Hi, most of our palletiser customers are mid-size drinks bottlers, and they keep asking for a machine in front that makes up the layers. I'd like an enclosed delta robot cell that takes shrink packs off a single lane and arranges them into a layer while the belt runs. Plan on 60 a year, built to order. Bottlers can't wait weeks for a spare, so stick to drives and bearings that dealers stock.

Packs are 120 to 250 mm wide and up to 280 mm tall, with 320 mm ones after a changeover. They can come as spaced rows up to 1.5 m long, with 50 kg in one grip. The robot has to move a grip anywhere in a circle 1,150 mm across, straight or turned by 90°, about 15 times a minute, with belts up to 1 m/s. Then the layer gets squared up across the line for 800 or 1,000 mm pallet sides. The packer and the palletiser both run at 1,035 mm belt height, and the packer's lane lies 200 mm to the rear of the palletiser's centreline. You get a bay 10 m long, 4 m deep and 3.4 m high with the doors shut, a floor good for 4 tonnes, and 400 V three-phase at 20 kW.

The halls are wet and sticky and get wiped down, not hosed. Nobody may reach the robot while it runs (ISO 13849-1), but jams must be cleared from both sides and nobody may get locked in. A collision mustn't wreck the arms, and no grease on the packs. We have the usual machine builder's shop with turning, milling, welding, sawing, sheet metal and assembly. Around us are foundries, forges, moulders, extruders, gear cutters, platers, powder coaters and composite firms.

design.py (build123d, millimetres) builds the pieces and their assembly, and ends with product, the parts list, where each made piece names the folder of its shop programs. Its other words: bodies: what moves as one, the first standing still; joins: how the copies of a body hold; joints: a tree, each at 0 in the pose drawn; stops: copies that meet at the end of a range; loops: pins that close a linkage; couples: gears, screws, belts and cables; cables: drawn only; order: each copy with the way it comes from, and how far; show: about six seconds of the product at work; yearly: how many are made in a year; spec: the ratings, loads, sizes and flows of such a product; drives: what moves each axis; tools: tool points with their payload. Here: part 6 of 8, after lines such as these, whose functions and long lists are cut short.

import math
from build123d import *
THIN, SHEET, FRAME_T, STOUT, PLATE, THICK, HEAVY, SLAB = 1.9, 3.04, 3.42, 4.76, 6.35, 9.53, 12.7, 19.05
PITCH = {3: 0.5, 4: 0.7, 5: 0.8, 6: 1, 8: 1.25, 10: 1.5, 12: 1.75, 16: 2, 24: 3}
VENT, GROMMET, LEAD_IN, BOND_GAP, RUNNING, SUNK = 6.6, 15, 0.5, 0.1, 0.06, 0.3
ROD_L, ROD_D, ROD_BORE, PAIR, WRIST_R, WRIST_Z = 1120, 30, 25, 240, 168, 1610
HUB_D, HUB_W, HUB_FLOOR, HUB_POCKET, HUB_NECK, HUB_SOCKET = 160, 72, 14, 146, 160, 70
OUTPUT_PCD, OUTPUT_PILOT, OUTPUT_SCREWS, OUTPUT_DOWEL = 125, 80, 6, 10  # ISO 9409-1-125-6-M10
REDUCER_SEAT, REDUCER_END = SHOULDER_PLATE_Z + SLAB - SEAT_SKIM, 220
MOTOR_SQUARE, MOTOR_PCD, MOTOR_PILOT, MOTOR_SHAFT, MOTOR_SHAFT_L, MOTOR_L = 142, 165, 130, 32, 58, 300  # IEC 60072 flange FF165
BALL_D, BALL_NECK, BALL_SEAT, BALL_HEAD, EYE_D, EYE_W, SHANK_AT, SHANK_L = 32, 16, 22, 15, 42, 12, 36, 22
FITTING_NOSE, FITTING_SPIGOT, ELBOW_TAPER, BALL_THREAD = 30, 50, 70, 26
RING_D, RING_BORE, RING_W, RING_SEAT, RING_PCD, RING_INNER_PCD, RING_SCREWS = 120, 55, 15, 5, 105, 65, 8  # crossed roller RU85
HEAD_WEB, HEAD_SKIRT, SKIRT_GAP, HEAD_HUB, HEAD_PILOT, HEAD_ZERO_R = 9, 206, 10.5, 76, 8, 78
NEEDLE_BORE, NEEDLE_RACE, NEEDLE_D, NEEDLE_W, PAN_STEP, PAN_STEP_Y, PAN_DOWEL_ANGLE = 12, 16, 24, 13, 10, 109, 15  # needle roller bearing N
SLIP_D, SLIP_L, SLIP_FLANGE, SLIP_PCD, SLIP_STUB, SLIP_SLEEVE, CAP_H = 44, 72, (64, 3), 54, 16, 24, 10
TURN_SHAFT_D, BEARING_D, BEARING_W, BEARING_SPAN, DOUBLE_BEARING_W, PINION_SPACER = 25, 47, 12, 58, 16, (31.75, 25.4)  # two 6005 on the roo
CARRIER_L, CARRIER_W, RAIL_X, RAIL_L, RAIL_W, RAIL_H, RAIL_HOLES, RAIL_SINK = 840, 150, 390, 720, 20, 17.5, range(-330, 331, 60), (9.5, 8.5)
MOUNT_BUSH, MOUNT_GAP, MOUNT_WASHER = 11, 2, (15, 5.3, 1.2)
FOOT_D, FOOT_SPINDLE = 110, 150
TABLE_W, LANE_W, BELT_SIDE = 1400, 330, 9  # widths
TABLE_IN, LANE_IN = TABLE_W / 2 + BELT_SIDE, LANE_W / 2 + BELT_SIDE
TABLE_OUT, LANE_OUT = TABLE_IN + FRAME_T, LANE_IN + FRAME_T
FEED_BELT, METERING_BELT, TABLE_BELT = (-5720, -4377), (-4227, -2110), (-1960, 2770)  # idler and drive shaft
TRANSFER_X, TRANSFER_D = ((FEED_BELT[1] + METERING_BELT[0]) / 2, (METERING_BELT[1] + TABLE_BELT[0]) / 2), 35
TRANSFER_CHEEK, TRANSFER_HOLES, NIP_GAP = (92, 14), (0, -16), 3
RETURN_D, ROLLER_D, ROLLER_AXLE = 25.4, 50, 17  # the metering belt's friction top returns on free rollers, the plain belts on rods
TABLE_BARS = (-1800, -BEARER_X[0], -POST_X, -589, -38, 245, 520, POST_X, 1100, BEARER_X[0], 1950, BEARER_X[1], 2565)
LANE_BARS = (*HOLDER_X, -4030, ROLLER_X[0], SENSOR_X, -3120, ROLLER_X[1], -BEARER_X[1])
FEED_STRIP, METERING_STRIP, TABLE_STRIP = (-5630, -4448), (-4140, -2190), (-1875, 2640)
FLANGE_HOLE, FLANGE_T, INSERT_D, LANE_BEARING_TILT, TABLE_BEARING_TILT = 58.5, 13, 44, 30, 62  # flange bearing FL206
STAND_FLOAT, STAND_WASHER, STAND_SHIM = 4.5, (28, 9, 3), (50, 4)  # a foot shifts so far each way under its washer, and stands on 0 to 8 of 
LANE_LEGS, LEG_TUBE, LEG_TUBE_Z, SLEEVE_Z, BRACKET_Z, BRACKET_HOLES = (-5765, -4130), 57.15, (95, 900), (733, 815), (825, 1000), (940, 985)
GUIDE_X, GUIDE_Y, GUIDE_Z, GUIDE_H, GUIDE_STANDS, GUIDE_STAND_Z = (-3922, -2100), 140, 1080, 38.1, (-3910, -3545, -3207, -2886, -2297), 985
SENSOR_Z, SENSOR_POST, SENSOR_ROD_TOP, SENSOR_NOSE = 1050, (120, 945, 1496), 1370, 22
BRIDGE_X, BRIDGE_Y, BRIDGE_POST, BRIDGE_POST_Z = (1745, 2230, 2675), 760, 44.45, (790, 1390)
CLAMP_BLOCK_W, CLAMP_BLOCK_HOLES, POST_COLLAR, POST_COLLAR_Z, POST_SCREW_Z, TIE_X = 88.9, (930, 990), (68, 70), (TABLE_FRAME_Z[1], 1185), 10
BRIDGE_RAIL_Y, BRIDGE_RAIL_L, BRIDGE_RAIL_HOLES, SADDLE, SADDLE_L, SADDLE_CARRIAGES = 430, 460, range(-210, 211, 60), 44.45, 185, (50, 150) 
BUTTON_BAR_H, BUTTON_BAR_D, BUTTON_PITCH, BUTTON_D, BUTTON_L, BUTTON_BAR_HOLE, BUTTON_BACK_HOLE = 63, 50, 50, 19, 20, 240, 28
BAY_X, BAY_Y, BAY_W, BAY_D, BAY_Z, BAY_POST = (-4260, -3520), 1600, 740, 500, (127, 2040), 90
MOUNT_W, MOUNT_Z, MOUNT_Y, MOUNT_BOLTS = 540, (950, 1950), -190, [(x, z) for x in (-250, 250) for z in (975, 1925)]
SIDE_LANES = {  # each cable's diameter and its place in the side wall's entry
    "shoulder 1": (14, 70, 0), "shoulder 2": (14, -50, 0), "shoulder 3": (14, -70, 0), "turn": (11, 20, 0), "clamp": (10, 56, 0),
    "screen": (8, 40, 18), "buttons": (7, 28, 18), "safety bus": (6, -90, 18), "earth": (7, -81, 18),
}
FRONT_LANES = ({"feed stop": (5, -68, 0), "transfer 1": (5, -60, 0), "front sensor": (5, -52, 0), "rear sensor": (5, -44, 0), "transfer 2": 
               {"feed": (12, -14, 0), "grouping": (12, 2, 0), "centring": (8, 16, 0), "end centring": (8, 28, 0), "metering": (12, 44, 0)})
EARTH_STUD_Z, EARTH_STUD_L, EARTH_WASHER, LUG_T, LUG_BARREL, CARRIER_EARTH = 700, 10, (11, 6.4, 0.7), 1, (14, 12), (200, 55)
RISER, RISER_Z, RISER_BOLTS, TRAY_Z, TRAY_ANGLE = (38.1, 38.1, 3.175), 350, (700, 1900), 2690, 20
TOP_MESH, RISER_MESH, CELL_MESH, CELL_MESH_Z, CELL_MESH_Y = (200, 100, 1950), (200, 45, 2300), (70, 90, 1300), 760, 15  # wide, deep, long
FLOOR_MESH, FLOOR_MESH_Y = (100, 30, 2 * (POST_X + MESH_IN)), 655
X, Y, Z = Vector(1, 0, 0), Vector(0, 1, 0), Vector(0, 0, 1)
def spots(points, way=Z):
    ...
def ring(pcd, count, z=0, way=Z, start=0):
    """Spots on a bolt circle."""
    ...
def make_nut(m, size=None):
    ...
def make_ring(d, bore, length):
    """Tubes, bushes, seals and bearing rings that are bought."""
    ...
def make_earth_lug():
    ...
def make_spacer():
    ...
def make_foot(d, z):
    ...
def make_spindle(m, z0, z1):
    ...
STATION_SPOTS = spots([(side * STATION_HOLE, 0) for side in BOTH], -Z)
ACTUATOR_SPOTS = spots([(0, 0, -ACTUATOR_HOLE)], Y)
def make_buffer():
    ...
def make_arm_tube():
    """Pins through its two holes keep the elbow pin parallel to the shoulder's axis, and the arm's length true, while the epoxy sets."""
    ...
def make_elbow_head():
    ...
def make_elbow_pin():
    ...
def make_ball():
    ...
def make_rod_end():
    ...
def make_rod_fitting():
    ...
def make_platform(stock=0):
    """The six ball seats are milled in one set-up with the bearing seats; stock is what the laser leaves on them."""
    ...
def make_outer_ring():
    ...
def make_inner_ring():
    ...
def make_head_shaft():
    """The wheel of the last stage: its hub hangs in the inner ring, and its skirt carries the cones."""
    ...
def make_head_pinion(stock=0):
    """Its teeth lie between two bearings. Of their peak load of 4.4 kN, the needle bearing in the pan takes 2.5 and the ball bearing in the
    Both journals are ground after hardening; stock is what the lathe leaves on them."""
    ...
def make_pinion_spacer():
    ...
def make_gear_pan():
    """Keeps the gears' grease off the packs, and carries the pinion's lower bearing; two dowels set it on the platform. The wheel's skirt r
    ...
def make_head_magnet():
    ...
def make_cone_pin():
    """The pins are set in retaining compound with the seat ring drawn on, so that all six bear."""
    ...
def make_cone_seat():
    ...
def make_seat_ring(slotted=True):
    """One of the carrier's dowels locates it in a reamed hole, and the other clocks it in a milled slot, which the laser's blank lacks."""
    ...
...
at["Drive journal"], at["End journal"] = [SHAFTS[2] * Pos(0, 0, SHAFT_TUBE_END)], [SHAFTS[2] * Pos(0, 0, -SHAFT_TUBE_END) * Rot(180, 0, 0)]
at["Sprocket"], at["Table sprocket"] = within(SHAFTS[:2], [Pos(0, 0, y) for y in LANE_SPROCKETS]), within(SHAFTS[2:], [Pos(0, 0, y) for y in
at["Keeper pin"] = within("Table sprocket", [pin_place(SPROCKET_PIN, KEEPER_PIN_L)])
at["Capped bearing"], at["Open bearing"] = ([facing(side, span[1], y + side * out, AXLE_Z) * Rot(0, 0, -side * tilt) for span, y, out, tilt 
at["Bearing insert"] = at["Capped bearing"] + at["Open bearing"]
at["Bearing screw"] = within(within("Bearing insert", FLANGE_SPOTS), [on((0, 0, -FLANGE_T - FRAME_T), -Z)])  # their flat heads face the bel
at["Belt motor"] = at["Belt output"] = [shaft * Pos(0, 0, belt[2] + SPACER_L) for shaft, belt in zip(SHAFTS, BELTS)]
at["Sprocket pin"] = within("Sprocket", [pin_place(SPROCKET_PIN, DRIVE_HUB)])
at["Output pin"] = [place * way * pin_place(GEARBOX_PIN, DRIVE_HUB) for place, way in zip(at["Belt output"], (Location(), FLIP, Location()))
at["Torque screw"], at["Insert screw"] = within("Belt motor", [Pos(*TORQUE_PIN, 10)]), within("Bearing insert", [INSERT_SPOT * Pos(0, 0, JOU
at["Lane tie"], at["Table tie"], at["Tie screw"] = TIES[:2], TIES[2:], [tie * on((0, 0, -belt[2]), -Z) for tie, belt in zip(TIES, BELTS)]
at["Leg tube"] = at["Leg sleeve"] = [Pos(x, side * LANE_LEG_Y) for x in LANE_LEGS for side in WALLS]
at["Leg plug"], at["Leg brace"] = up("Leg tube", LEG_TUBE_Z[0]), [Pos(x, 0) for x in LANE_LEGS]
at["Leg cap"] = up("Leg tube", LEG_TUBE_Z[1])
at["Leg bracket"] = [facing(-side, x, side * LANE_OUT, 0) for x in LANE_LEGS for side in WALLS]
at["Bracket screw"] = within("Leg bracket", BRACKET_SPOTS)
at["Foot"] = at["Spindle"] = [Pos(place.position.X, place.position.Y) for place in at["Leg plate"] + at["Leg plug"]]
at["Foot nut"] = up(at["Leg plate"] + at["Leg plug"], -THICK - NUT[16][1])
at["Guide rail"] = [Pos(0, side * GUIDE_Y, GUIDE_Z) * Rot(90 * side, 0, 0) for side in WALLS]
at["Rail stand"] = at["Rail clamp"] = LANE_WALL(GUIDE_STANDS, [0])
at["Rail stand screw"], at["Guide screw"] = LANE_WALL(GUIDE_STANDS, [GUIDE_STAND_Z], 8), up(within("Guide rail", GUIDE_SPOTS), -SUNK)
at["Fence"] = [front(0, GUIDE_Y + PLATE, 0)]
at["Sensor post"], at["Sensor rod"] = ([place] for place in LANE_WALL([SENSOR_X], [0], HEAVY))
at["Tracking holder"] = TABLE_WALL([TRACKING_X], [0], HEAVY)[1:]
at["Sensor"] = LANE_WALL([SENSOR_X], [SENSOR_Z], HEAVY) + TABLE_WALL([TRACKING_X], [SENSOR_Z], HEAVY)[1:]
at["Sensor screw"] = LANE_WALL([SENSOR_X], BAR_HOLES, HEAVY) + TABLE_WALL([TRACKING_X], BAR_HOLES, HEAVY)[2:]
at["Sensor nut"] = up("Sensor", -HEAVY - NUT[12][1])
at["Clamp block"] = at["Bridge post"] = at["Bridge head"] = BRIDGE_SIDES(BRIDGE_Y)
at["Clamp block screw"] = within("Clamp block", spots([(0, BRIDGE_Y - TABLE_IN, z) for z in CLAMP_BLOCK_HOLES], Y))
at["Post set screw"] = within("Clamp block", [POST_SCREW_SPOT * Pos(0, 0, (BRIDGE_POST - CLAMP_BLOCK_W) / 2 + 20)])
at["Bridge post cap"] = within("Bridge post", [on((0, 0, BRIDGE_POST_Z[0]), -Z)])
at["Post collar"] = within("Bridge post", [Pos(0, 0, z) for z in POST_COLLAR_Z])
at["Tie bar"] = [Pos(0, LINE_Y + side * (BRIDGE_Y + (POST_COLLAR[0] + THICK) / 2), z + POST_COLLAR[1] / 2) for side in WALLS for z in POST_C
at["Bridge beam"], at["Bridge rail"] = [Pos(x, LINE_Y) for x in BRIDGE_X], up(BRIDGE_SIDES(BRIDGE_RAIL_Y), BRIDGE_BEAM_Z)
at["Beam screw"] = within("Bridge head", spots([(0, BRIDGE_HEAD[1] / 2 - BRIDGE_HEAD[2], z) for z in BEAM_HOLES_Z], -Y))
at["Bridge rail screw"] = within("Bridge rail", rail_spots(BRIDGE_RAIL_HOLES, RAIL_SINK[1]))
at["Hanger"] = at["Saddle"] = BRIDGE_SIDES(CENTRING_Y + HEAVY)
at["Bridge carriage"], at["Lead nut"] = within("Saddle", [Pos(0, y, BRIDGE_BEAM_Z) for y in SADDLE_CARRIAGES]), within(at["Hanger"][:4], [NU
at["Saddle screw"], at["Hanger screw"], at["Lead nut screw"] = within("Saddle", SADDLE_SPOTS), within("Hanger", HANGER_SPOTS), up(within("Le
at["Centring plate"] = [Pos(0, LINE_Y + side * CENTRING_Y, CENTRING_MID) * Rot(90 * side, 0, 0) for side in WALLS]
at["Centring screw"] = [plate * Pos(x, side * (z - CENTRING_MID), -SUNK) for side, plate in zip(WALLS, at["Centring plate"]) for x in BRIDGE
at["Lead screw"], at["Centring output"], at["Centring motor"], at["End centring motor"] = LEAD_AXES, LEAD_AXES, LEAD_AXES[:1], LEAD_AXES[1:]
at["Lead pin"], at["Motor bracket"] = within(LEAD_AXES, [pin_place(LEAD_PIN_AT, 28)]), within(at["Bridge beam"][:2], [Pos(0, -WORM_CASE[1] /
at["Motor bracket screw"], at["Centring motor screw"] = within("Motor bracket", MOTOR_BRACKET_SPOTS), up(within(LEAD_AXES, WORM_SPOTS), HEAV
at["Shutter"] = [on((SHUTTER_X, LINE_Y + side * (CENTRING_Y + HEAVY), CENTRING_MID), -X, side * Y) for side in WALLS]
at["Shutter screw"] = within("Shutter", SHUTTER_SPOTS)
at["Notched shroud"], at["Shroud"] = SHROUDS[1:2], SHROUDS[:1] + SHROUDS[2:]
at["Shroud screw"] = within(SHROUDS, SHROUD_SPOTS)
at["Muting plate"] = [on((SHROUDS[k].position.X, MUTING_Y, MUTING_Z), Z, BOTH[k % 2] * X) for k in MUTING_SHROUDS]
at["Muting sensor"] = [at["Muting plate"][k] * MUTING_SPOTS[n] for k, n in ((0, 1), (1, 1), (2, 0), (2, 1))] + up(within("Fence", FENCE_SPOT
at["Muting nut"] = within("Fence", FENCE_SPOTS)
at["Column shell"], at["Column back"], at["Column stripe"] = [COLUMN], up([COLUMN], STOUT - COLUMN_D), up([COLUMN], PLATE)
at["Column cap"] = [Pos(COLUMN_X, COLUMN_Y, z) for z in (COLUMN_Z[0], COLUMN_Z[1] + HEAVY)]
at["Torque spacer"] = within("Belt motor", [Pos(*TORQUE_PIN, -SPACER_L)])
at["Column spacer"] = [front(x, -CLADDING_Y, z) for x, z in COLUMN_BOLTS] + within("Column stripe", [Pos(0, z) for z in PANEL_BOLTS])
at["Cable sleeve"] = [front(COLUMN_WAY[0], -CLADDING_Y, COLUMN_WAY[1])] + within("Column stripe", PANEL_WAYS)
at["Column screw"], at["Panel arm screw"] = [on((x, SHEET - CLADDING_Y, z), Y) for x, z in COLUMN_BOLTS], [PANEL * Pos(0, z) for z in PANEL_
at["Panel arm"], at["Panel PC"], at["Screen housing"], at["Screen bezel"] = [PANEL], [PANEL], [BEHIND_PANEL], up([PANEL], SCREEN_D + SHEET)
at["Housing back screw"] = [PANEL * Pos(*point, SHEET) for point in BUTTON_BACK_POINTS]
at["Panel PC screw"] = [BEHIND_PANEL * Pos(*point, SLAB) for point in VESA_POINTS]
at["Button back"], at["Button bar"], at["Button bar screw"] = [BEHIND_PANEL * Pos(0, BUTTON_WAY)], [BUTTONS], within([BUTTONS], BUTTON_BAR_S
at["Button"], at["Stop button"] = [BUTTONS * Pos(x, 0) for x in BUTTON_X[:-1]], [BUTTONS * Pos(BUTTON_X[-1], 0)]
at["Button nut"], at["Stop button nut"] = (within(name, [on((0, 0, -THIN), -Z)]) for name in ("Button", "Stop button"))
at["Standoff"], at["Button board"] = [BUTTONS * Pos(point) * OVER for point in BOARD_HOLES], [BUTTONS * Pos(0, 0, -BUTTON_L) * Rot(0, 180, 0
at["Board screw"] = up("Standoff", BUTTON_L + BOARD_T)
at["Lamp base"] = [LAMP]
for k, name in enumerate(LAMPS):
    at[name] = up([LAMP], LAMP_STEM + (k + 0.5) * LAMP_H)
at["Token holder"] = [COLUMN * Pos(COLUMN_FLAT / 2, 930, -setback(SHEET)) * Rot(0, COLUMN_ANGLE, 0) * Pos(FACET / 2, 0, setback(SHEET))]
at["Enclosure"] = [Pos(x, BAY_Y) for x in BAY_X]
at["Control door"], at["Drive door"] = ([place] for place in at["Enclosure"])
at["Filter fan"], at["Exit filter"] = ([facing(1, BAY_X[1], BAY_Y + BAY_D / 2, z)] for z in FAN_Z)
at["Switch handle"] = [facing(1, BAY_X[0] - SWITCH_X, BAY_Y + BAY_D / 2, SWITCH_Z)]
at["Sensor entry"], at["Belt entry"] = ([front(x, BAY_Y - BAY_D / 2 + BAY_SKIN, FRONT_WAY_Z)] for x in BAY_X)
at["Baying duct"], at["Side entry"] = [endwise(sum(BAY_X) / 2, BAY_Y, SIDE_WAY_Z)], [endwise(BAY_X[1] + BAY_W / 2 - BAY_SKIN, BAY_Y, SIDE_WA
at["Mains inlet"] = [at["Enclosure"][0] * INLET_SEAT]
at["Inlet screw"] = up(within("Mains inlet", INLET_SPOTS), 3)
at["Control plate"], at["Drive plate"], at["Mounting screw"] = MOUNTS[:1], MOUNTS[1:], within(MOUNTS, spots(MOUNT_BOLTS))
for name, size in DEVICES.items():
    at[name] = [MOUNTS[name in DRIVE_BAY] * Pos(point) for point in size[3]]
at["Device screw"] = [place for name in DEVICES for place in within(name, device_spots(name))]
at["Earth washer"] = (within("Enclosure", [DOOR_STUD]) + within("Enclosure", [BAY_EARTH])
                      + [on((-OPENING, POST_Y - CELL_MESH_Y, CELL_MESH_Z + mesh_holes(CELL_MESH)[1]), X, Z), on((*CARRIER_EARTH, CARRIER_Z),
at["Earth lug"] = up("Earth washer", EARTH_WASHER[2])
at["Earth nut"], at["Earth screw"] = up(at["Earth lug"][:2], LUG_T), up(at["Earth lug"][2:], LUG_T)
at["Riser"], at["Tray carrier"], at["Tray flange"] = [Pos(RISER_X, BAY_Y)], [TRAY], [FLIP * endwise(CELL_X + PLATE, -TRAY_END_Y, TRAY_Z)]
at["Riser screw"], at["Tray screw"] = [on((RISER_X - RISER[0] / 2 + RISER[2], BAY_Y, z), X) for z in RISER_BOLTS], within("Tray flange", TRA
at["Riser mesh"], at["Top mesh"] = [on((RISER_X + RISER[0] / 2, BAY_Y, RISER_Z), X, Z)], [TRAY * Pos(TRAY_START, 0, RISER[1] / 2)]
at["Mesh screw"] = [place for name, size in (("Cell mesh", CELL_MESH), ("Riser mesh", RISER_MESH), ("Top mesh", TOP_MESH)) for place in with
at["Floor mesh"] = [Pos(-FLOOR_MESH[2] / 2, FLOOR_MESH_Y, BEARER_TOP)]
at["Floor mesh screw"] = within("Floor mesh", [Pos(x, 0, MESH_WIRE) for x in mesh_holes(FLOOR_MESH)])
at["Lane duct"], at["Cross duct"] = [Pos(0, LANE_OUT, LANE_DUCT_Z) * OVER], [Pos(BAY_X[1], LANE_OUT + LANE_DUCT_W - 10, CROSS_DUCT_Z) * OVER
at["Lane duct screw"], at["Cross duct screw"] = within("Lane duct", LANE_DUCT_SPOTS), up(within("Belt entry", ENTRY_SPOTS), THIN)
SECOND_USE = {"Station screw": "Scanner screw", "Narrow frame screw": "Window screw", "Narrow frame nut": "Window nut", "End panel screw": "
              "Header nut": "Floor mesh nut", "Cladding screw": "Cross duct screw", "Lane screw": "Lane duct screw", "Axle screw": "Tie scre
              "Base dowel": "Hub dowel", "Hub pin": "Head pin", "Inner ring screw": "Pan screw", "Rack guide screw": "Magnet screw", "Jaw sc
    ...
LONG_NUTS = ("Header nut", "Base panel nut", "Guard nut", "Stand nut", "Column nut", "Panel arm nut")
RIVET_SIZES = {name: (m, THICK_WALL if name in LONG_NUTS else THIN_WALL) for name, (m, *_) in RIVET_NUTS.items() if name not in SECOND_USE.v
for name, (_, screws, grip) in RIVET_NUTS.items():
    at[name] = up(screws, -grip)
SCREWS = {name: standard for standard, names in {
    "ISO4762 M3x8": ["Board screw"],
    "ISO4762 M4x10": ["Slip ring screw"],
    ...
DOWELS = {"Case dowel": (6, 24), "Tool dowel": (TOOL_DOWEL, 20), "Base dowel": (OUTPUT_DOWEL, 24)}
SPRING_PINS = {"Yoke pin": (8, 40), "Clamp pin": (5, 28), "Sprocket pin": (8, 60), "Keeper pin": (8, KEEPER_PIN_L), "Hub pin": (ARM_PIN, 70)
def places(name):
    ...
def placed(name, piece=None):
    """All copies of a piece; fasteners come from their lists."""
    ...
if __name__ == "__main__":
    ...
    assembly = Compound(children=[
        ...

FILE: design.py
        *placed("Motor encoder", make_ring(58, 10 + RUNNING, 30)),  # Motor encoder
        *placed("Reducer screw"),  # Reducer screw
        *placed("Motor screw"),  # Motor screw
        *placed("Arm tube", make_arm_tube()),  # Arm tube
        *placed("Elbow head", make_elbow_head()),  # Elbow head
        *placed("Elbow pin", make_elbow_pin()),  # Elbow pin
        *placed("Hub pin"),  # Hub pin
        *placed("Nose pin"),  # Nose pin
        *placed("Elbow ball", make_ball()),  # Elbow ball
        *placed("Wrist ball", make_ball()),  # Wrist ball
        *placed("Elbow screw"),  # Elbow screw
        *placed("Rod end", make_rod_end()),  # Rod end
        *placed("Rod fitting", make_rod_fitting()),  # Rod fitting
        *placed("Rod tube", make_ring(ROD_D, ROD_BORE, ROD_L - 2 * (SHANK_AT + FITTING_NOSE))),  # Rod tube
        *placed("Turn outer ring", make_ring(BEARING_D, 32 + RUNNING, BEARING_W)),  # Turn outer ring
        *placed("Turn inner ring", make_ring(32, TURN_SHAFT_D, BEARING_W)),  # Turn inner ring
        *placed("Bearing spacer", make_bearing_spacer()),  # Bearing spacer
        *placed("Housing screw"),  # Housing screw
        *placed("Case dowel"),  # Case dowel
        *placed("Case screw"),  # Case screw
        *placed("Turn motor", make_turn_motor()),  # Turn motor
        *placed("Turn output", make_turn_output()),  # Turn output
        *placed("Turn motor screw"),  # Turn motor screw
        *placed("Turn pinion", make_turn_pinion()),  # Turn pinion
        *placed("Pinion washer", make_ring(30, 6.4, 1.5)),  # Pinion washer
        *placed("Bearing retainer", make_bearing_retainer()),  # Bearing retainer
        *placed("Pinion screw"),  # Pinion screw
        *placed("Retainer screw"),  # Retainer screw
        *placed("Cross", make_cross()),  # Cross
        *placed("Yoke", make_yoke(True)),  # Yoke
        *placed("Inner yoke", make_yoke(False)),  # Inner yoke
        *placed("Yoke pin"),  # Yoke pin
        *placed("Slide bar", make_slide_bar()),  # Slide bar
        *placed("Slide tube", make_slide_tube()),  # Slide tube
        *placed("Slide sleeve", make_slide_sleeve()),  # Slide sleeve
        *placed("Platform", make_platform()),  # Platform
        *placed("Head shaft", make_head_shaft()),  # Head shaft
        *placed("Seat ring", make_seat_ring()),  # Seat ring
        *placed("Head pinion", make_head_pinion()),  # Head pinion
        *placed("Pinion outer ring", make_ring(BEARING_D, 32 + RUNNING, DOUBLE_BEARING_W)),  # Pinion outer ring
        *placed("Pinion inner ring", make_ring(32, TURN_SHAFT_D, DOUBLE_BEARING_W)),  # Pinion inner ring
        *placed("Pinion spacer", make_pinion_spacer()),  # Pinion spacer
        *placed("Needle bearing", make_ring(NEEDLE_D, NEEDLE_RACE + RUNNING / 2, NEEDLE_W)),  # Needle bearing
        *placed("Needle race", make_ring(NEEDLE_RACE, NEEDLE_BORE, NEEDLE_W)),  # Needle race
        *placed("Gear pan", make_gear_pan()),  # Gear pan
        *placed("Head magnet", make_head_magnet()),  # Head magnet
        *placed("Cone pin", make_cone_pin()),  # Cone pin
        *placed("Cone seat", make_cone_seat()),  # Cone seat
        *placed("Tether eye", make_tether_eye()),  # Tether eye
        *placed("Slip ring cap", make_slip_ring_cap()),  # Slip ring cap
        *placed("Slip ring", make_slip_ring()),  # Slip ring
        *placed("Slip ring rotor", make_slip_rotor()),  # Slip ring rotor
        *placed("Slip ring sleeve", make_ring(SLIP_SLEEVE + 0.4, SLIP_STUB, HEAD_WEB)),  # Slip ring sleeve
        *placed("Slip ring screw"),  # Slip ring screw
        *placed("Head switch", make_head_switch()),  # Head switch
        *placed("Switch nut", make_nut(8, (13, 4))),  # Switch nut
        *placed("Outer ring", make_outer_ring()),  # Outer ring
        *placed("Inner ring", make_inner_ring()),  # Inner ring
        *placed("Inner ring screw"),  # Inner ring screw
        *placed("Carrier", make_carrier()),  # Carrier
        *placed("Tool screw"),  # Tool screw
        *placed("Tool dowel"),  # Tool dowel
        *placed("Rail", make_rail(RAIL_L, RAIL_HOLES)),  # Rail
        *placed("Rail screw"),  # Rail screw
        *placed("Jaw stop", make_buffer()),  # Jaw stop
        *placed("Rack guide", make_rack_guide()),  # Rack guide
        *placed("Rack guide screw"),  # Rack guide screw
        *placed("Jaw block", make_jaw_block()),  # Jaw block
        *placed("Carriage", make_carriage()),  # Carriage
        *placed("Carriage screw"),  # Carriage screw
        *placed("Block screw"),  # Block screw
        *placed("Jaw link", make_jaw_link()),  # Jaw link
        *placed("Rack", make_rack()),  # Rack
        *placed("Rack screw"),  # Rack screw
        *placed("Jaw", make_jaw()),  # Jaw
        *placed("Jaw pad", make_jaw_pad()),  # Jaw pad
        *placed("Jaw screw"),  # Jaw screw
        *placed("Line shaft", make_line_shaft()),  # Line shaft
        *placed("Clamp pinion", make_clamp_pinion()),  # Clamp pinion
        *placed("Clamp pin"),  # Clamp pin
        *placed("Clamp motor", make_clamp_motor()),  # Clamp motor
        *placed("Clamp output", make_clamp_output()),  # Clamp output
        *placed("Motor bush", make_motor_bush()),  # Motor bush
        *placed("Motor washer", make_ring(*MOUNT_WASHER)),  # Motor washer
        *placed("Shaft block", make_shaft_block()),  # Shaft block
        *placed("Shaft bush", make_shaft_bush()),  # Shaft bush
        *placed("Shaft block screw"),  # Shaft block screw
        *placed("Front feed frame", make_front_feed_frame()),  # Front feed frame
        *placed("Rear feed frame", make_rear_feed_frame()),  # Rear feed frame
        *placed("Front metering frame", make_front_metering_frame()),  # Front metering frame
        *placed("Rear metering frame", make_rear_metering_frame()),  # Rear metering frame
        *placed("Front cell frame", make_front_cell_frame()),  # Front cell frame
        *placed("Rear cell frame", make_rear_cell_frame()),  # Rear cell frame
        *placed("Front outfeed frame", make_front_outfeed_frame()),  # Front outfeed frame
        *placed("Rear outfeed frame", make_rear_outfeed_frame()),  # Rear outfeed frame
        *placed("Lane bar", make_lane_bar()),  # Lane bar
        *placed("Table bar", make_table_bar()),  # Table bar
        *placed("Lane return", make_lane_return()),  # Lane return
        *placed("Table return", make_table_return()),  # Table return
        *placed("Return axle", make_idler_axle(LANE_IN, ROLLER_AXLE, 8)),  # Return axle
        *placed("Return roller", make_idler_drum(LANE_IN, ROLLER_D, ROLLER_AXLE)),  # Return roller
        *placed("Lane tie", make_lane_tie()),  # Lane tie
        *placed("Table tie", make_table_tie()),  # Table tie
        *placed("Stand", make_stand()),  # Stand
        *placed("Stand tie", make_stand_tie()),  # Stand tie
        *placed("Frame plug", make_frame_plug()),  # Frame plug
        *placed("Bar holder", make_bar_holder()),  # Bar holder
        *placed("Stand bolt"),  # Stand bolt
        *placed("Stand washer", make_ring(*STAND_WASHER)),  # Stand washer
        *placed("Stand shim", make_stand_shim()),  # Stand shim
        *placed("Lane screw"),  # Lane screw
        *placed("Table screw"),  # Table screw
        *placed("Splice", make_splice()),  # Splice
        *placed("Splice screw"),  # Splice screw
        *placed("Feed strip", make_feed_strip()),  # Feed strip
        *placed("Metering strip", make_metering_strip()),  # Metering strip
        *placed("Table strip", make_table_strip()),  # Table strip
        *placed("Feed wear strip", make_wear_strip(FEED_STRIP, LANE_BARS)),  # Feed wear strip
        *placed("Metering wear strip", make_wear_strip(METERING_STRIP, LANE_BARS)),  # Metering wear strip
        *placed("Table wear strip", make_wear_strip(TABLE_STRIP, TABLE_BARS)),  # Table wear strip
        *placed("Transfer axle", make_transfer_axle()),  # Transfer axle
        *placed("Transfer roller", make_idler_drum(LANE_IN, TRANSFER_D, 14)),  # Transfer roller
        *placed("Transfer screw"),  # Transfer screw
        *placed("Strip screw"),  # Strip screw
        *placed("Feed belt", make_belt(FEED_BELT, LANE_W)),  # Feed belt
        *placed("Metering belt", make_belt(METERING_BELT, LANE_W)),  # Metering belt
        *placed("Grouping belt", make_belt(TABLE_BELT, TABLE_W)),  # Grouping belt
        *placed("Lane axle", make_idler_axle(LANE_IN)),  # Lane axle
        *placed("Lane drum", make_idler_drum(LANE_IN)),  # Lane drum
        *placed("Table axle", make_idler_axle(TABLE_IN)),  # Table axle
        *placed("Table drum", make_idler_drum(TABLE_IN)),  # Table drum
        *placed("Axle screw"),  # Axle screw
        *placed("Lane shaft", make_lane_shaft()),  # Lane shaft
        *placed("Table shaft", make_table_shaft()),  # Table shaft
        *placed("Drive journal", make_drive_journal()),  # Drive journal
        *placed("End journal", make_end_journal()),  # End journal
        *placed("Sprocket", make_sprocket()),  # Sprocket
        *placed("Table sprocket", make_table_sprocket()),  # Table sprocket
        *placed("Keeper pin"),  # Keeper pin
        *placed("Capped bearing", make_flange_bearing(True)),  # Capped bearing
        *placed("Open bearing", make_flange_bearing(False)),  # Open bearing
        *placed("Bearing insert", make_bearing_insert()),  # Bearing insert
        *placed("Bearing screw"),  # Bearing screw
        *placed("Belt motor", make_belt_motor()),  # Belt motor
        *placed("Belt output", make_belt_output()),  # Belt output
        *placed("Sprocket pin"),  # Sprocket pin
        *placed("Torque screw"),  # Torque screw
        *placed("Insert screw"),  # Insert screw
        *placed("Leg tube", make_leg_tube()),  # Leg tube
        *placed("Leg sleeve", make_leg_sleeve()),  # Leg sleeve
        *placed("Leg plug", make_leg_plug()),  # Leg plug
        *placed("Leg brace", make_leg_brace()),  # Leg brace
        *placed("Leg cap", make_tube_cap(LEG_TUBE)),  # Leg cap
        *placed("Leg bracket", make_leg_bracket()),  # Leg bracket
        *placed("Bracket screw"),  # Bracket screw
        *placed("Foot", make_foot(FOOT_D, 0)),  # Foot
        *placed("Spindle", make_spindle(16, 38, FOOT_SPINDLE)),  # Spindle
        *placed("Foot nut", make_nut(16)),  # Foot nut
        *placed("Guide rail", make_guide_rail()),  # Guide rail
        *placed("Rail stand", make_rail_stand()),  # Rail stand
        *placed("Rail clamp", make_rail_clamp()),  # Rail clamp
        *placed("Rail stand screw"),  # Rail stand screw
        *placed("Guide screw"),  # Guide screw
        *placed("Fence", make_fence()),  # Fence
        *placed("Sensor post", make_sensor_post()),  # Sensor post
        *placed("Sensor rod", make_sensor_rod()),  # Sensor rod
        *placed("Tracking holder", make_tracking_holder()),  # Tracking holder
        *placed("Sensor", make_sensor()),  # Sensor
        *placed("Sensor screw"),  # Sensor screw
        *placed("Sensor nut", make_nut(12)),  # Sensor nut
        *placed("Clamp block", make_clamp_block()),  # Clamp block
        *placed("Bridge post", make_bridge_post()),  # Bridge post
        *placed("Bridge head", make_bridge_head()),  # Bridge head
        *placed("Clamp block screw"),  # Clamp block screw
        *placed("Post set screw"),  # Post set screw
        *placed("Bridge post cap", make_tube_cap(BRIDGE_POST)),  # Bridge post cap
        *placed("Post collar", make_post_collar()),  # Post collar
        *placed("Tie bar", make_tie_bar()),  # Tie bar
        *placed("Bridge beam", make_bridge_beam()),  # Bridge beam
        *placed("Bridge rail", make_rail(BRIDGE_RAIL_L, BRIDGE_RAIL_HOLES)),  # Bridge rail
        *placed("Bridge carriage", make_carriage()),  # Bridge carriage
        *placed("Saddle", make_saddle()),  # Saddle
        *placed("Saddle screw"),  # Saddle screw
        *placed("Hanger", make_hanger()),  # Hanger
        *placed("Hanger screw"),  # Hanger screw
        *placed("Lead nut", make_lead_nut()),  # Lead nut
        *placed("Lead nut screw"),  # Lead nut screw
        *placed("Centring plate", make_centring_plate()),  # Centring plate
        *placed("Centring screw"),  # Centring screw
        *placed("Shutter", make_shutter()),  # Shutter
        *placed("Lead screw", make_lead_screw()),  # Lead screw
        *placed("Centring output", make_centring_output()),  # Centring output
        *placed("Centring motor", make_centring_motor(True)),  # Centring motor
        *placed("End centring motor", make_centring_motor(False)),  # End centring motor
        *placed("Motor bracket", make_motor_bracket()),  # Motor bracket
        *placed("Notched shroud", make_notched_shroud()),  # Notched shroud
        *placed("Shroud", make_shroud()),  # Shroud
        *placed("Shroud screw"),  # Shroud screw
        *placed("Column shell", make_column_shell()),  # Column shell
        *placed("Column back", make_column_back()),  # Column back
        *placed("Column stripe", make_column_stripe()),  # Column stripe
        *placed("Column cap", make_column_cap()),  # Column cap
        *placed("Torque spacer", make_torque_spacer()),  # Torque spacer
        *placed("Column spacer", make_spacer()),  # Column spacer
        *placed("Cable sleeve", make_cable_sleeve()),  # Cable sleeve
        *placed("Column screw"),  # Column screw
        *placed("Panel arm screw"),  # Panel arm screw
        *placed("Panel arm", make_panel_arm()),  # Panel arm
        *placed("Panel PC", make_panel_pc()),  # Panel PC
        *placed("Screen housing", make_screen_housing()),  # Screen housing
        *placed("Screen bezel", make_screen_bezel()),  # Screen bezel
        *placed("Housing back screw"),  # Housing back screw
        *placed("Panel PC screw"),  # Panel PC screw
        *placed("Button back", make_button_back()),  # Button back
        *placed("Button bar", make_button_bar()),  # Button bar
        *placed("Button", make_button(False)),  # Button
        *placed("Stop button", make_button(True)),  # Stop button
        *placed("Button nut", make_nut(BUTTON_D, (22, 3))),  # Button nut
        *placed("Stop button nut", make_nut(BUTTON_D, (22, 3))),  # Stop button nut
        *placed("Standoff", make_standoff()),  # Standoff
        *placed("Button board", make_button_board()),  # Button board
        *placed("Board screw"),  # Board screw
        *placed("Lamp base", make_lamp_base()),  # Lamp base
        *placed("Blue lamp", make_lamp()),  # Blue lamp
        *placed("Green lamp", make_lamp()),  # Green lamp
        *placed("Red lamp", make_lamp()),  # Red lamp
        *placed("Lamp cap", make_lamp()),  # Lamp cap
        *placed("Token holder", make_token_holder()),  # Token holder
        *placed("Enclosure", make_enclosure()),  # Enclosure
        *placed("Control door", make_enclosure_door(False)),  # Control door
        *placed("Drive door", make_enclosure_door(True)),  # Drive door
        *placed("Filter fan", make_air_filter(105)),  # Filter fan
        *placed("Exit filter", make_air_filter(25)),  # Exit filter
        *placed("Switch handle", make_switch_handle()),  # Switch handle
        *placed("Sensor entry", make_cable_entry(190, 90, FRONT_LANES[0])),  # Sensor entry
        *placed("Belt entry", make_cable_entry(190, 90, FRONT_LANES[1], ENTRY_SPOTS)),  # Belt entry
        *placed("Baying duct", make_baying_duct()),  # Baying duct
        *placed("Side entry", make_cable_entry(250, 110, SIDE_LANES)),  # Side entry
        *placed("Mains inlet", make_mains_inlet()),  # Mains inlet
        *placed("Inlet screw"),  # Inlet screw
        *placed("Control plate", make_control_plate()),  # Control plate
        *placed("Drive plate", make_drive_plate()),  # Drive plate
        *placed("Mounting screw"),  # Mounting screw
        *placed("Main switch", make_device("Main switch")),  # Main switch
        *placed("Line filter", make_device("Line filter")),  # Line filter
        *placed("Contactor", make_device("Contactor")),  # Contactor
        *placed("Circuit breaker", make_device("Circuit breaker")),  # Circuit breaker
        *placed("Earth terminal", make_device("Earth terminal")),  # Earth terminal
        *placed("Fuse module", make_device("Fuse module")),  # Fuse module
        *placed("Power supply", make_device("Power supply")),  # Power supply
        *placed("Motion controller", make_device("Motion controller")),  # Motion controller
        *placed("Safety controller", make_device("Safety controller")),  # Safety controller
        *placed("Supply module", make_device("Supply module")),  # Supply module
        *placed("Inverter", make_device("Inverter")),  # Inverter
        *placed("Release relay", make_device("Release relay")),  # Release relay
        *placed("Device screw"),  # Device screw
        *placed("Earth washer", make_ring(*EARTH_WASHER)),  # Earth washer
        *placed("Earth lug", make_earth_lug()),  # Earth lug
        *placed("Earth nut", make_nut(6)),  # Earth nut
        *placed("Earth screw"),  # Earth screw
        *placed("Riser", make_riser()),  # Riser
        *placed("Tray carrier", make_tray_carrier()),  # Tray carrier
        *placed("Tray flange", make_tray_flange()),  # Tray flange
        *placed("Riser screw"),  # Riser screw
        *placed("Riser mesh", make_mesh(RISER_MESH)),  # Riser mesh
        *placed("Top mesh", make_mesh(TOP_MESH)),  # Top mesh
        *placed("Mesh screw"),  # Mesh screw
        *placed("Floor mesh", make_mesh(FLOOR_MESH)),  # Floor mesh
        *placed("Lane duct", make_lane_duct()),  # Lane duct
        *placed("Cross duct", make_cross_duct()),  # Cross duct
        *placed("Door nut"),  # Door nut
        *placed("Lock nut"),  # Lock nut
        *placed("Header nut"),  # Header nut
        *placed("Base panel nut"),  # Base panel nut
        *placed("End wall nut"),  # End wall nut
        *placed("End panel nut"),  # End panel nut
        *placed("Narrow frame nut"),  # Narrow frame nut
        *placed("Guard nut"),  # Guard nut
        *placed("Stand nut"),  # Stand nut
        *placed("Bracket nut"),  # Bracket nut
        *placed("Shroud nut"),  # Shroud nut
        *placed("Column nut"),  # Column nut
        *placed("Mesh nut"),  # Mesh nut
    ])

# ---------------------------------------------------------------- the product

COPIES = {name: [f"{name}-{k + 1}" for k in range(len(at[name]))] for name in at}
COPIES |= {use: [f"{name}-{k + 1}" for k in range(len(at[name]), len(places(name)))] for name, use in SECOND_USE.items()}


def each(*names):
    """The names of all copies of these pieces; a list among them stands for itself."""
    return [copy for name in names for copy in (name if isinstance(name, list) else COPIES[name])]


def share(k, count, *names):
    """The copies that belong to the k-th of so many like assemblies."""
    return [copy for copies in map(each, names) for copy in copies[k * len(copies) // count:(k + 1) * len(copies) // count]]


def join(kind, a, b):
    """Joins the copies of two pieces in their order; the scarcer ones each take several."""
    a, b = each(a), each(b)
    count = max(len(a), len(b))
    return [[a[k * len(a) // count], b[k * len(b) // count], kind] for k in range(count)]


def join_all(kind, a, b):
    return [[one, other, kind] for one in each(a) for other in each(b)]


def place_of(copy):
    name, _, number = copy.rpartition("-")
    return places(name)[int(number) - 1]


def turn(place, way):
    return (place * Pos(way)).position - place.position


def put(way, travel, *names):
    return [{"put": each(*names), "from": way, "travel": travel}]


def fit(way, travel, *names):
    """Steps for copies that each come from this way in their own coordinates."""
    steps = {}
    for copy in each(*names):
        steps.setdefault((copy.rpartition("-")[0], tuple(round(v, 5) + 0.0 for v in turn(place_of(copy), way))), []).append(copy)
    return [{"put": copies, "from": list(world), "travel": travel} for (_, world), copies in steps.items()]


def drive_in(*names):
    """Screws, pins and rivet nuts go in along their axes."""
    lengths = {name: int(standard.split("x")[1]) for name, standard in SCREWS.items()} | {name: size[1] for name, size in (DOWELS | SPRING_PINS).items()}
    lengths |= {name: wall[m][1] for name, (m, wall) in RIVET_SIZES.items()}
    return [step for name in names for step in fit(Z, lengths[each(name)[0].rpartition("-")[0]] + 5, name)]


def group(name, steps, way, travel):
    return [{"group": name, "steps": steps}, {"put": [f"@{name}"], "from": way, "travel": travel}]


def made(material, finish, *names):
    return {name: {"folder": name.lower().replace(" ", "_"), "material": material, "finish": finish} for name in names}


def bought(unit, finish, material, grams, *names, **more):
    return {name: {"bought": unit, "finish": finish, "material": material, "grams": grams, **more} for name in names}


def threads(where, m, depth, male=False):
    return [{"male": male, "d": m, "pitch": PITCH[m], "from": spot.position, "to": (spot * Pos(0, 0, -depth)).position} for spot in where]


def fine(d, length, male):
    """A thread of 1 mm pitch on a piece's axis: a male one hangs from z = 0, and a nut stands on it."""
    return [{"male": male, "d": d, "pitch": 1, "from": [0, 0, 0], "to": [0, 0, -length if male else length]}]


STEEL, INOX, ALU, ALU_SHEET, ALLOY = "mild steel S235", "stainless steel 304", "aluminium 6061-T6", "aluminium 5052-H32", "alloy steel 42CrMo4"
GREY, LIGHT, BLUE, DARK, RED, BLACK = "#747576 paint", "#d0d1d2 paint", "#0d1b5a paint", "#2e2e30 paint", "#8a2430 paint", "black paint"
BRUSHED, ANODISED, BLACK_PLASTIC = "stainless steel", "aluminium", "black plastic"
SERVO = "synchronous servo motor 400 V 5 kW 16 N m 3000 rpm, with 24 V brake and safe multiturn encoder"
REDUCER = "two-stage planetary reducer 50:1, 950 N m, flange output ISO 9409-1-125"
TURN_GEARMOTOR = "planetary servo gearmotor 400 V 1.9 kW, 4 N m at 4500 rpm, 8:1, with 24 V brake and safe multiturn encoder"
CARDAN = "double telescopic cardan shaft, sealed: two needle-bearing joints DIN 808 22 x 42 x 95 and preloaded ball splines 30 and 20, stroke 800"
SLIP_RING = "slip ring 400 V 4 A, 14 ways, with pull-off socket and rubber drive sleeve"
CLAMP_GEARMOTOR = "hollow-shaft bevel servo gearmotor 400 V 400 W 16:1, with 24 V brake and absolute encoder"
BELT_GEARMOTOR = "hollow-shaft bevel servo gearmotor 400 V 2.2 kW 18:1, with encoder"
CENTRING_GEARMOTOR = "flange-mounted hollow-shaft worm servo gearmotor 400 V 200 W 5:1, output in thrust bearings, with safe multiturn encoder"
TRANSFER_UNIT = "driven transfer: motor roller 35 x 316, 24 V 35 W, with its driver and finger guards"
RETURN_ROLLER = "ball-bearing return roller 50 x 316, with axle tapped M8"
ROD_END, HINGE, HANDLE = "sealed wide-angle rod end, ball 32, M12 shank", "screw-on door hinge 80 x 55 with stop", "bar handle 560"
CELL_FOOT, FOOT, STACK_LIGHT = "levelling foot M24 with anchor plate", "levelling foot M16", "stack light 24 V 3 W, three colours and buzzer"
FLANGE_BEARING, LEAD_SET, CABINET = "sealed two-bolt flange bearing FL206, bore 30, with threaded steel inserts", "right- and left-hand lead screw Tr16x4 with nuts", "stainless cabinet of two bays 740 x 500 x 1900, with doors, feet and cable entries"
MAIN_SWITCH, PUSH_BUTTON, STOP_BUTTON = "main switch with circuit breaker 400 V 40 A and lockable door handle", "push button 19 mm 24 V with nut", "emergency stop button 19 mm 24 V, two break contacts, with nut"

pieces = {
    **made(STEEL, GREY, "Right post", "Left post", "Foot plate", "Post cap", "Long beam", "Roof bearer", "Table beam", "Roof pad", "Base panel", "Upper cladding", "Lower cladding", "Foot cladding", "Column cladding",
           "End header", "End skirt", "End infill", "Roof top", "Roof bottom", "Outer web", "Crotch web", "Robot base", "Shoulder plate", "Shoulder rib", "Buffer pad"),
    **made(STEEL, LIGHT, "Gusset", "Header", "Sill", "Cell door", "Guard door", "Narrow frame", "End panel"),
    **made(STEEL, BLUE, "Column shell", "Column back", "Column cap", "Screen housing", "Screen bezel"),
    **made(STEEL, DARK, "Button bar", "Button back"),
    **made(STEEL, "zinc steel", "Control plate", "Drive plate"),
    **made(INOX, BRUSHED, "Base beam", "Guard flange", "Bearer", "Near post", "End post", "Post plug", "Duct", "Top rail", "Cross rail", "Lock pad", "Right leg", "Left leg", "Leg plate",
           *[f"{side} {word} frame" for side in ("Front", "Rear") for word in ("feed", "metering", "cell", "outfeed")], "Splice", "Table return", "Lane return", "Table tie", "Lane tie", "Stand", "Stand tie", "Bar holder", "Table shaft", "Lane shaft", "Drive journal", "End journal",
           "Leg tube", "Leg plug", "Leg sleeve", "Leg brace", "Leg bracket", "Guide rail", "Fence", "Sensor post", "Sensor rod", "Tracking holder", "Bridge post", "Post collar", "Tie bar", "Bridge head", "Shroud", "Notched shroud",
           "Bearing retainer", "Pinion spacer", "Column stripe", "Torque spacer", "Column spacer", "Riser", "Tray carrier", "Tray flange", "Door eye", "Frame eye", "Guard floor",
           "Long barrier", "Short barrier", "Outfeed barrier", "Door pad", "Muting plate", "Shutter", "Lane duct", "Cross duct", "Roof shield", "Feed strip", "Metering strip", "Table strip"),
    **made(STEEL, "nickel", "Seat ring"),
    **made(ALU, ANODISED, "Arm hub", "Elbow head", "Elbow pin", "Platform", "Carrier", "Turn case", "Turn housing", "Bearing spacer", "Slip ring cap", "Gear pan", "Table bar", "Lane bar", "Panel arm",
           "Bridge beam", "Saddle", "Hanger", "Motor bracket"),
    **made(ALU, "#1c1c1e anodised aluminium", "Rod fitting", "Jaw block", "Centring plate"),
    **made(ALU, "#8a2430 anodised aluminium", "Shaft block"), **made(ALU, "#858585 anodised aluminium", "Jaw link"),
    **made("aluminium 7075-T6", "#8a2430 anodised aluminium", "Line shaft"),
    **made(ALU_SHEET, "#858585 anodised aluminium", "Jaw"),
    **made(ALLOY, "blackened steel", "Turn shaft", "Turn wheel", "Turn pinion", "Head shaft", "Head pinion", "Clamp pinion", "Rack"),
    **made("acetal (POM)", BLACK_PLASTIC, "Rack guide", "Cable sleeve"),
    **made("rubber NBR", "grey rubber", "Jaw pad"),
    **made("PC", "clear", "Long pane", "Short pane", "Outfeed pane", "Motor pane"),
    **made("FR4", "green", "Button board"),
    **{name: {"bought": standard, "finish": "zinc steel" if standard.startswith("ISO4762") else BRUSHED} for name, standard in SCREWS.items()},
    **{name: {"bought": f"ISO2338 {d}x{length}"} for name, (d, length) in DOWELS.items()},
    **{name: {"bought": f"coiled spring pin ISO 8748 {d} x {length}", "finish": "steel", "material": "spring steel"} for name, (d, length) in SPRING_PINS.items()},
    **{name: {"bought": f"blind rivet nut M{m} x {wall[m][1]}, knurled, flush head, grip {'3.5 to 6.5' if name in LONG_NUTS else '0.5 to 3.5'}", "finish": BRUSHED, "material": INOX,
              "threads": threads([Pos(0, 0, -wall[m][0])], m, wall[m][1] - wall[m][0])} for name, (m, wall) in RIVET_SIZES.items()},
    "Cell nut": {"bought": "ISO4032 M24", "finish": BRUSHED}, "Foot nut": {"bought": "ISO4032 M16", "finish": BRUSHED}, "Sensor nut": {"bought": "ISO4035 M12x1"}, "Standoff": {"bought": f"STANDOFF M3x{BUTTON_L}"},
    "Switch nut": {"bought": "ISO4035 M8x1"},
    "Turn outer ring": {"bought": "BEARING 6005"}, "Turn inner ring": {"bought": "BEARING 6005"},
    **bought(CELL_FOOT, BRUSHED, INOX, 1500, "Anchor plate"), **bought(CELL_FOOT, BLACK_PLASTIC, "PA6-GF30", 220, "Cell foot"),
    **bought(CELL_FOOT, BRUSHED, INOX, 550, "Cell spindle", threads=threads([Pos(0, 0, 200)], 24, 140, True)),
    **bought(FOOT, BLACK_PLASTIC, "PA6-GF30", 240, "Foot"), **bought(FOOT, BRUSHED, INOX, 180, "Spindle", threads=threads([Pos(0, 0, FOOT_SPINDLE)], 16, 100, True)),
    **bought("recessed grip 260 x 122, self-adhesive", BLACK_PLASTIC, "ABS", 170, "Sill grip"), **bought("flush pull 32 x 90, self-adhesive", "light grey plastic", "ABS", 15, "Cladding tag"),
    **bought("rubber bumper 20 x 10, self-adhesive", "black rubber", "rubber NBR", 3, "Door bumper"), **bought("rubber bumper 40 x 30, self-adhesive", "black rubber", "rubber NBR", 35, "Post bumper"),
    **bought("cable tie mount 40 x 28, self-adhesive", "grey plastic", "PA6", 8, "Tie mount"),
    **bought("toughened safety glass 6 mm, 755 x 1640", "clear", "glass", 18500, "Cell pane"), **bought("toughened safety glass 6 mm, 755 x 1354", "clear", "glass", 15300, "Guard pane"),
    **bought("toughened safety glass 6 mm, 287 x 1354", "clear", "glass", 5800, "Narrow pane"),
    **bought(HINGE, BLACK, "zinc", 120, "Post leaf", "Short post leaf", "Door leaf"), **bought(HINGE + ", chromed", BRUSHED, "zinc", 120, "Guard post leaf", "Short guard post leaf", "Guard leaf"),
    **bought(HANDLE, ANODISED, ALU, 500, "Handle bar"), **bought(HANDLE, BLACK_PLASTIC, "PA6-GF30", 60, "Handle end", threads=threads([OVER], 6, 14)),
    **bought("coded magnetic guard lock 24 V 6 W, 500 N, for the safety bus", BLACK_PLASTIC, "PA6-GF30", 450, "Door lock"),
    **bought("coded armature plate for the magnetic guard lock", "nickel", STEEL, 420, "Lock actuator", threads=threads(up(ACTUATOR_SPOTS, -SHEET), 4, 12)),
    **bought("emergency stop station 24 V with door request and reset button, for the safety bus", "yellow plastic", "PC", 280, "Stop station", threads=threads(STATION_SPOTS, 6, 12)),
    **bought("emergency stop station 24 V with one latching button and a second contact for escape release, for the safety bus", "yellow plastic", "PC", 250, "Escape station", threads=threads(STATION_SPOTS, 6, 12)),

    **bought("polyurethane buffer 30 x 15, M8 stud", "black rubber", "TPU", 20, "Buffer", "Jaw stop", threads=threads(HERE, 8, 12, True)),
    **bought(REDUCER, DARK, "ductile iron", 12500, "Reducer housing", threads=threads(ring(MOTOR_PCD, 4, REDUCER_END, start=45), 10, 20)),
    **bought(REDUCER, "steel", ALLOY, 10500, "Reducer output", threads=threads(ring(OUTPUT_PCD, OUTPUT_SCREWS, HUB_W / 2, -Z), 10, 20)),
    **bought(REDUCER, "steel", ALLOY, 900, "Reducer sun"), **bought(REDUCER, "steel", "bearing steel 100Cr6", 950, "Reducer bearing"), **bought(REDUCER, "black rubber", "rubber NBR", 60, "Reducer seal"),
    **bought(SERVO, BLACK, ALU, 3600, "Motor housing"), **bought(SERVO, "copper", "electrical steel M270-35A", 8200, "Motor stator"), **bought(SERVO, "steel", "steel C45", 5200, "Motor rotor"),
    **bought(SERVO, "steel", "bearing steel 100Cr6", 290, "Motor bearing"), **bought(SERVO, "zinc steel", "steel C45", 1700, "Motor brake"), **bought(SERVO, BLACK_PLASTIC, ALU, 200, "Motor encoder"),
    **bought("carbon fibre tube 60 x 52, cut and cross-drilled to order", "#18181a plastic", "carbon fibre", 365, "Arm tube"), **bought("carbon fibre tube 30 x 25", "#18181a plastic", "carbon fibre", 335, "Rod tube"),
    **bought(ROD_END, "steel", "stainless steel 420", 110, "Elbow ball", "Wrist ball"),
    **bought(ROD_END, "blackened steel", "stainless steel 420", 100, "Rod end", threads=threads([Pos(0, 0, SHANK_AT + SHANK_L)], 12, SHANK_L, True)),
    **bought("sealed crossed roller bearing RU85", "steel", "bearing steel 100Cr6", 500, "Outer ring"),
    **bought("sealed crossed roller bearing RU85", "steel", "bearing steel 100Cr6", 500, "Inner ring", threads=threads(ring(RING_INNER_PCD, RING_SCREWS, RING_W), 5, RING_W)),
    **bought("sealed double-row ball bearing 3005, 25 x 47 x 16", "steel", "bearing steel 100Cr6", 55, "Pinion outer ring", "Pinion inner ring"),
    **bought("permanent holding magnet 170 x 80 x 29, 4.5 kN, with release coil 24 V 50 W", "nickel", STEEL, 3900, "Head magnet"),
    **bought("needle roller bearing RNA4901, 16 x 24 x 13", "steel", "bearing steel 100Cr6", 18, "Needle bearing"), **bought("inner ring IR 12 x 16 x 13", "steel", "bearing steel 100Cr6", 9, "Needle race"),
    **bought("hardened locating pin with 40 degree cone head 13, shank 10", "blackened steel", "tool steel O1", 24, "Cone pin"),
    **bought("hardened locating bush 18 x 9.5 with 40 degree cone seat 13", "blackened steel", "tool steel O1", 13, "Cone seat"),
    **bought("eye terminal M8 of a polyamide tether 5 mm, 5 kN", BRUSHED, INOX, 14, "Tether eye"),
    **bought(SLIP_RING, BLACK_PLASTIC, ALU, 220, "Slip ring"), **bought(SLIP_RING, "brass", "brass C360", 130, "Slip ring rotor"), **bought(SLIP_RING, "black rubber", "rubber NBR", 3, "Slip ring sleeve"),
    **bought("inductive proximity sensor 24 V, M8 x 1, range 2 mm", BRUSHED, INOX, 20, "Head switch", threads=fine(8, 45, True)),
    **bought(TURN_GEARMOTOR, BLACK, ALU, 6400, "Turn motor"), **bought(TURN_GEARMOTOR, "steel", ALLOY, 450, "Turn output", threads=threads([OUTPUT_END], 6, 16)),
    **bought("large washer 6.4 x 30 x 1.5", BRUSHED, INOX, 8, "Pinion washer"),
    **bought(CARDAN, "steel", ALLOY, 260, "Yoke"), **bought(CARDAN, "steel", ALLOY, 320, "Inner yoke"), **bought(CARDAN, "steel", ALLOY, 60, "Cross"), **bought(CARDAN, "nickel", ALLOY, 1290, "Slide tube"),
    **bought(CARDAN, "chrome", "bearing steel 100Cr6", 1600, "Slide sleeve"), **bought(CARDAN, "chrome", "bearing steel 100Cr6", 1100, "Slide bar"),
    **bought("profile rail guide, size 20, 720 long, two carriages", "steel", "bearing steel 100Cr6", 1590, "Rail"),
    **bought("profile rail guide, size 20, 720 long, two carriages", DARK, "bearing steel 100Cr6", 300, "Carriage", threads=threads(CARRIAGE_SPOTS, 5, 7.5)),
    **bought("flanged polymer bush 5/8 x 3/4 x 3/4 in", "#8a2430 plastic", "acetal (POM)", 4, "Shaft bush"),
    **bought(CLAMP_GEARMOTOR, BLACK, ALU, 2300, "Clamp motor", threads=threads(CLAMP_MOTOR_SPOTS, 5, 12)),
    **bought("flanged rubber bush 11 x 14.7 with steel sleeve for M5", "black rubber", "rubber NBR", 4, "Motor bush"), **bought("large washer ISO 7093 M5", BRUSHED, INOX, 1.5, "Motor washer"),
    **bought(CLAMP_GEARMOTOR, "steel", ALLOY, 300, "Clamp output"),
    **bought("modular mat chain, pitch 25.4, 330 wide, 3.1 m", "#4a4b4e plastic", "acetal (POM)", 7700, "Feed belt"),
    **bought("modular mat chain with rubber friction top, pitch 25.4, 330 wide, 4.7 m", "#8c8d90 plastic", "acetal (POM)", 11600, "Metering belt"),
    **bought("modular mat chain, pitch 25.4, 1400 wide, 9.9 m", "#b9babf plastic", "acetal (POM)", 104000, "Grouping belt"),
    **bought("modular belt sprocket, 16 teeth, bore 1.5 in", "blue plastic", "PA6", 280, "Sprocket"), **bought("modular belt sprocket, 16 teeth, square bore 2.5 in", "blue plastic", "PA6", 420, "Table sprocket"),
    **{name: {"bought": "clip-on UHMW-PE wear strip for 1.5 x 0.375 in bar, cut to length", "finish": "white plastic", "material": "HDPE"} for name in ("Feed wear strip", "Metering wear strip", "Table wear strip")},
    **bought(TRANSFER_UNIT, BRUSHED, INOX, 2300, "Transfer axle", threads=threads(TRANSFER_SPOTS, 6, TRANSFER_CHEEK[1])),
    **bought(TRANSFER_UNIT, BRUSHED, INOX, 700, "Transfer roller"),
    **bought("safety laser scanner 24 V 4 W, resolution 30 mm, with 64 switched fields and four muting inputs, for the safety bus", "yellow paint", ALU, 700, "Scanner", threads=threads(SCANNER_SPOTS, 6, 12)),
    **bought("idler drum 120 x 316 with axle", BRUSHED, INOX, 1400, "Lane axle"), **bought("idler drum 120 x 316 with axle", BRUSHED, INOX, 5500, "Lane drum"),
    **bought("idler drum 120 x 1386 with axle", BRUSHED, INOX, 5700, "Table axle"), **bought("idler drum 120 x 1386 with axle", BRUSHED, INOX, 19000, "Table drum"),
    **bought(RETURN_ROLLER, BRUSHED, INOX, 660, "Return axle"), **bought(RETURN_ROLLER, "grey plastic", "acetal (POM)", 330, "Return roller"),
    **bought("extra large washer ISO 7094 M8", BRUSHED, INOX, 13, "Stand washer"), **bought("pack of slotted shims 50 x 50, 0.5 to 2 thick, as needed to level", BRUSHED, INOX, 65, "Stand shim"),
    **bought(FLANGE_BEARING, BLACK_PLASTIC, "PBT-GF30", 260, "Capped bearing", "Open bearing", threads=threads(FLANGE_SPOTS, 10, FLANGE_T)),
    **bought(FLANGE_BEARING, "steel", "stainless steel 420", 250, "Bearing insert", threads=threads([INSERT_SPOT * Pos(0, 0, INSERT_D / 2)], 6, 7)),
    **bought(BELT_GEARMOTOR, BLACK, ALU, 14500, "Belt motor"), **bought(BELT_GEARMOTOR, "steel", ALLOY, 1900, "Belt output"),
    **bought("adjustable guide rail bracket", BRUSHED, INOX, 300, "Rail stand", threads=threads(spots([(0, GUIDE_Z, GUIDE_Y + PLATE - LANE_OUT)], -Z), 6, 14)),
    **bought("adjustable guide rail bracket", BLACK_PLASTIC, "PA6-GF30", 110, "Rail clamp"),
    **bought("photoelectric sensor 24 V, M12 nose", "#7a2028 plastic", "PBT-GF30", 45, "Sensor", threads=fine(12, SENSOR_NOSE, True)),
    **bought("flange clamp block for 1.75 in tube", BLACK_PLASTIC, "PA6-GF30", 1400, "Clamp block",
             threads=threads(spots([(0, BRIDGE_Y - TABLE_OUT, z) for z in CLAMP_BLOCK_HOLES], Y), 8, 18) + threads([POST_SCREW_SPOT], 10, 22)),
    **bought("profile rail guide, size 20, 460 long, two carriages", "steel", "bearing steel 100Cr6", 1020, "Bridge rail"),
    **bought("profile rail guide, size 20, 460 long, two carriages", DARK, "bearing steel 100Cr6", 300, "Bridge carriage", threads=threads(CARRIAGE_SPOTS, 5, 7.5)),
    **bought("snap-in blanking plug 20", BLACK_PLASTIC, "HDPE", 3, "Frame plug"), **bought("ribbed plug for 2.25 in tube", BLACK_PLASTIC, "HDPE", 15, "Leg cap"), **bought("ribbed plug for 1.75 in tube", BLACK_PLASTIC, "HDPE", 10, "Bridge post cap"),
    **bought(LEAD_SET, "steel", INOX, 1750, "Lead screw"), **bought(LEAD_SET, "bronze", "phosphor bronze", 270, "Lead nut"),
    **bought(CENTRING_GEARMOTOR, DARK, ALU, 3400, "Centring motor", "End centring motor", threads=threads(WORM_SPOTS, 6, 14)), **bought(CENTRING_GEARMOTOR, "steel", ALLOY, 280, "Centring output"),
    **bought("panel PC with 21.5 in touch screen 24 V 45 W", "#eceeee plastic", ALU, 5500, "Panel PC", threads=threads(spots([(*point, THIN) for point in VESA_POINTS], -Z), 6, 14)),
    **bought(PUSH_BUTTON, "light grey plastic", "PC", 15, "Button", threads=fine(BUTTON_D, 10, True)), **bought(PUSH_BUTTON, "nickel", "brass C360", 3, "Button nut", threads=fine(BUTTON_D, 3, False)),
    **bought(STOP_BUTTON, "#b02020 plastic", "PC", 30, "Stop button", threads=fine(BUTTON_D, 10, True)), **bought(STOP_BUTTON, "nickel", "brass C360", 3, "Stop button nut", threads=fine(BUTTON_D, 3, False)),
    **bought(STACK_LIGHT, BLACK_PLASTIC, "PC", 150, "Lamp base", threads=threads(HERE, 16, 12, True)), **bought(STACK_LIGHT, "#2c4c8c plastic", "PC", 50, "Blue lamp"),
    **bought(STACK_LIGHT, "#58e050 plastic", "PC", 50, "Green lamp"), **bought(STACK_LIGHT, "#6a2424 plastic", "PC", 50, "Red lamp"), **bought(STACK_LIGHT, BLACK_PLASTIC, "PC", 50, "Lamp cap"),
    **bought("holder for the operator's token, self-adhesive", "grey plastic", "ABS", 50, "Token holder"),
    **bought(CABINET, "#cfd0d3 paint", INOX, 125000, "Enclosure",
             threads=threads(spots([(x, MOUNT_Y - STOUT, z) for x, z in MOUNT_BOLTS], Y), 8, 20) + threads(spots([(BAY_W / 2, 0, z) for z in RISER_BOLTS], X), 8, 18)
             + threads(within([INLET_SEAT], INLET_SPOTS) + [BAY_EARTH], 6, 12)),
    **bought("mains inlet socket 400 V 63 A, IEC 60309, five poles, on a gland plate", "grey plastic", "PA6-GF30 V0", 900, "Mains inlet"),
    **bought(CABINET, "#cfd0d3 paint", INOX, 18000, "Control door", "Drive door", threads=threads(up([DOOR_STUD], EARTH_STUD_L), 6, EARTH_STUD_L, True)),
    **bought("serrated lock washer DIN 6798 A6.4", BRUSHED, INOX, 0.3, "Earth washer"), **bought("crimp ring lug M6, bent 90 degrees", "nickel", "copper", 5, "Earth lug"),
    "Earth nut": {"bought": "ISO4032 M6", "finish": BRUSHED},
    **bought(CABINET, "grey plastic", "PA6-GF30 V0", 250, "Side entry", "Sensor entry"), **bought(CABINET, "grey plastic", "PA6-GF30 V0", 250, "Belt entry", threads=threads(ENTRY_SPOTS, 6, 10)),
    **bought(CABINET, "#cfd0d3 paint", INOX, 400, "Baying duct"),
    **bought("snap-in filter fan 24 V 20 W, 230 m3/h", "light grey plastic", "ABS V0", 1600, "Filter fan"), **bought("snap-in exit filter 255 x 255", "light grey plastic", "ABS V0", 450, "Exit filter"),
    **bought("circuit breaker 400 V 6 A, three poles", "grey plastic", "PA6-GF30 V0", 350, "Circuit breaker"), **bought("electronic fuse module 24 V 40 A, eight channels of 1 to 10 A", "grey plastic", "PC-ABS V0", 250, "Fuse module"),
    **bought("earth terminal block 10 mm2, eight ways", "green plastic", "brass C360", 300, "Earth terminal"),
    **bought(MAIN_SWITCH, "grey plastic", "PA6-GF30 V0", 900, "Main switch"), **bought(MAIN_SWITCH, "#b02020 plastic", "PA6-GF30 V0", 250, "Switch handle"),
    **bought("line filter with choke 400 V 40 A", ANODISED, ALU, 9000, "Line filter"),
    **bought("solid-state timer relay 24 V 5 A, one pulse of 0.5 s, on a terminal strip of 14 ways", "grey plastic", "PA6-GF30 V0", 300, "Release relay"),
    **bought("safety contactor 400 V 40 A, coil 24 V", "grey plastic", "PA6-GF30 V0", 800, "Contactor"), **bought("power supply 400 V to 24 V 40 A", ANODISED, ALU, 2000, "Power supply"),
    **bought("motion controller 24 V 30 W", "grey plastic", "PC-ABS V0", 1200, "Motion controller"), **bought("safety controller 24 V 8 W, with safety bus master, relay outputs and safe zone monitoring for robots", "yellow plastic", "PC-ABS V0", 500, "Safety controller"),
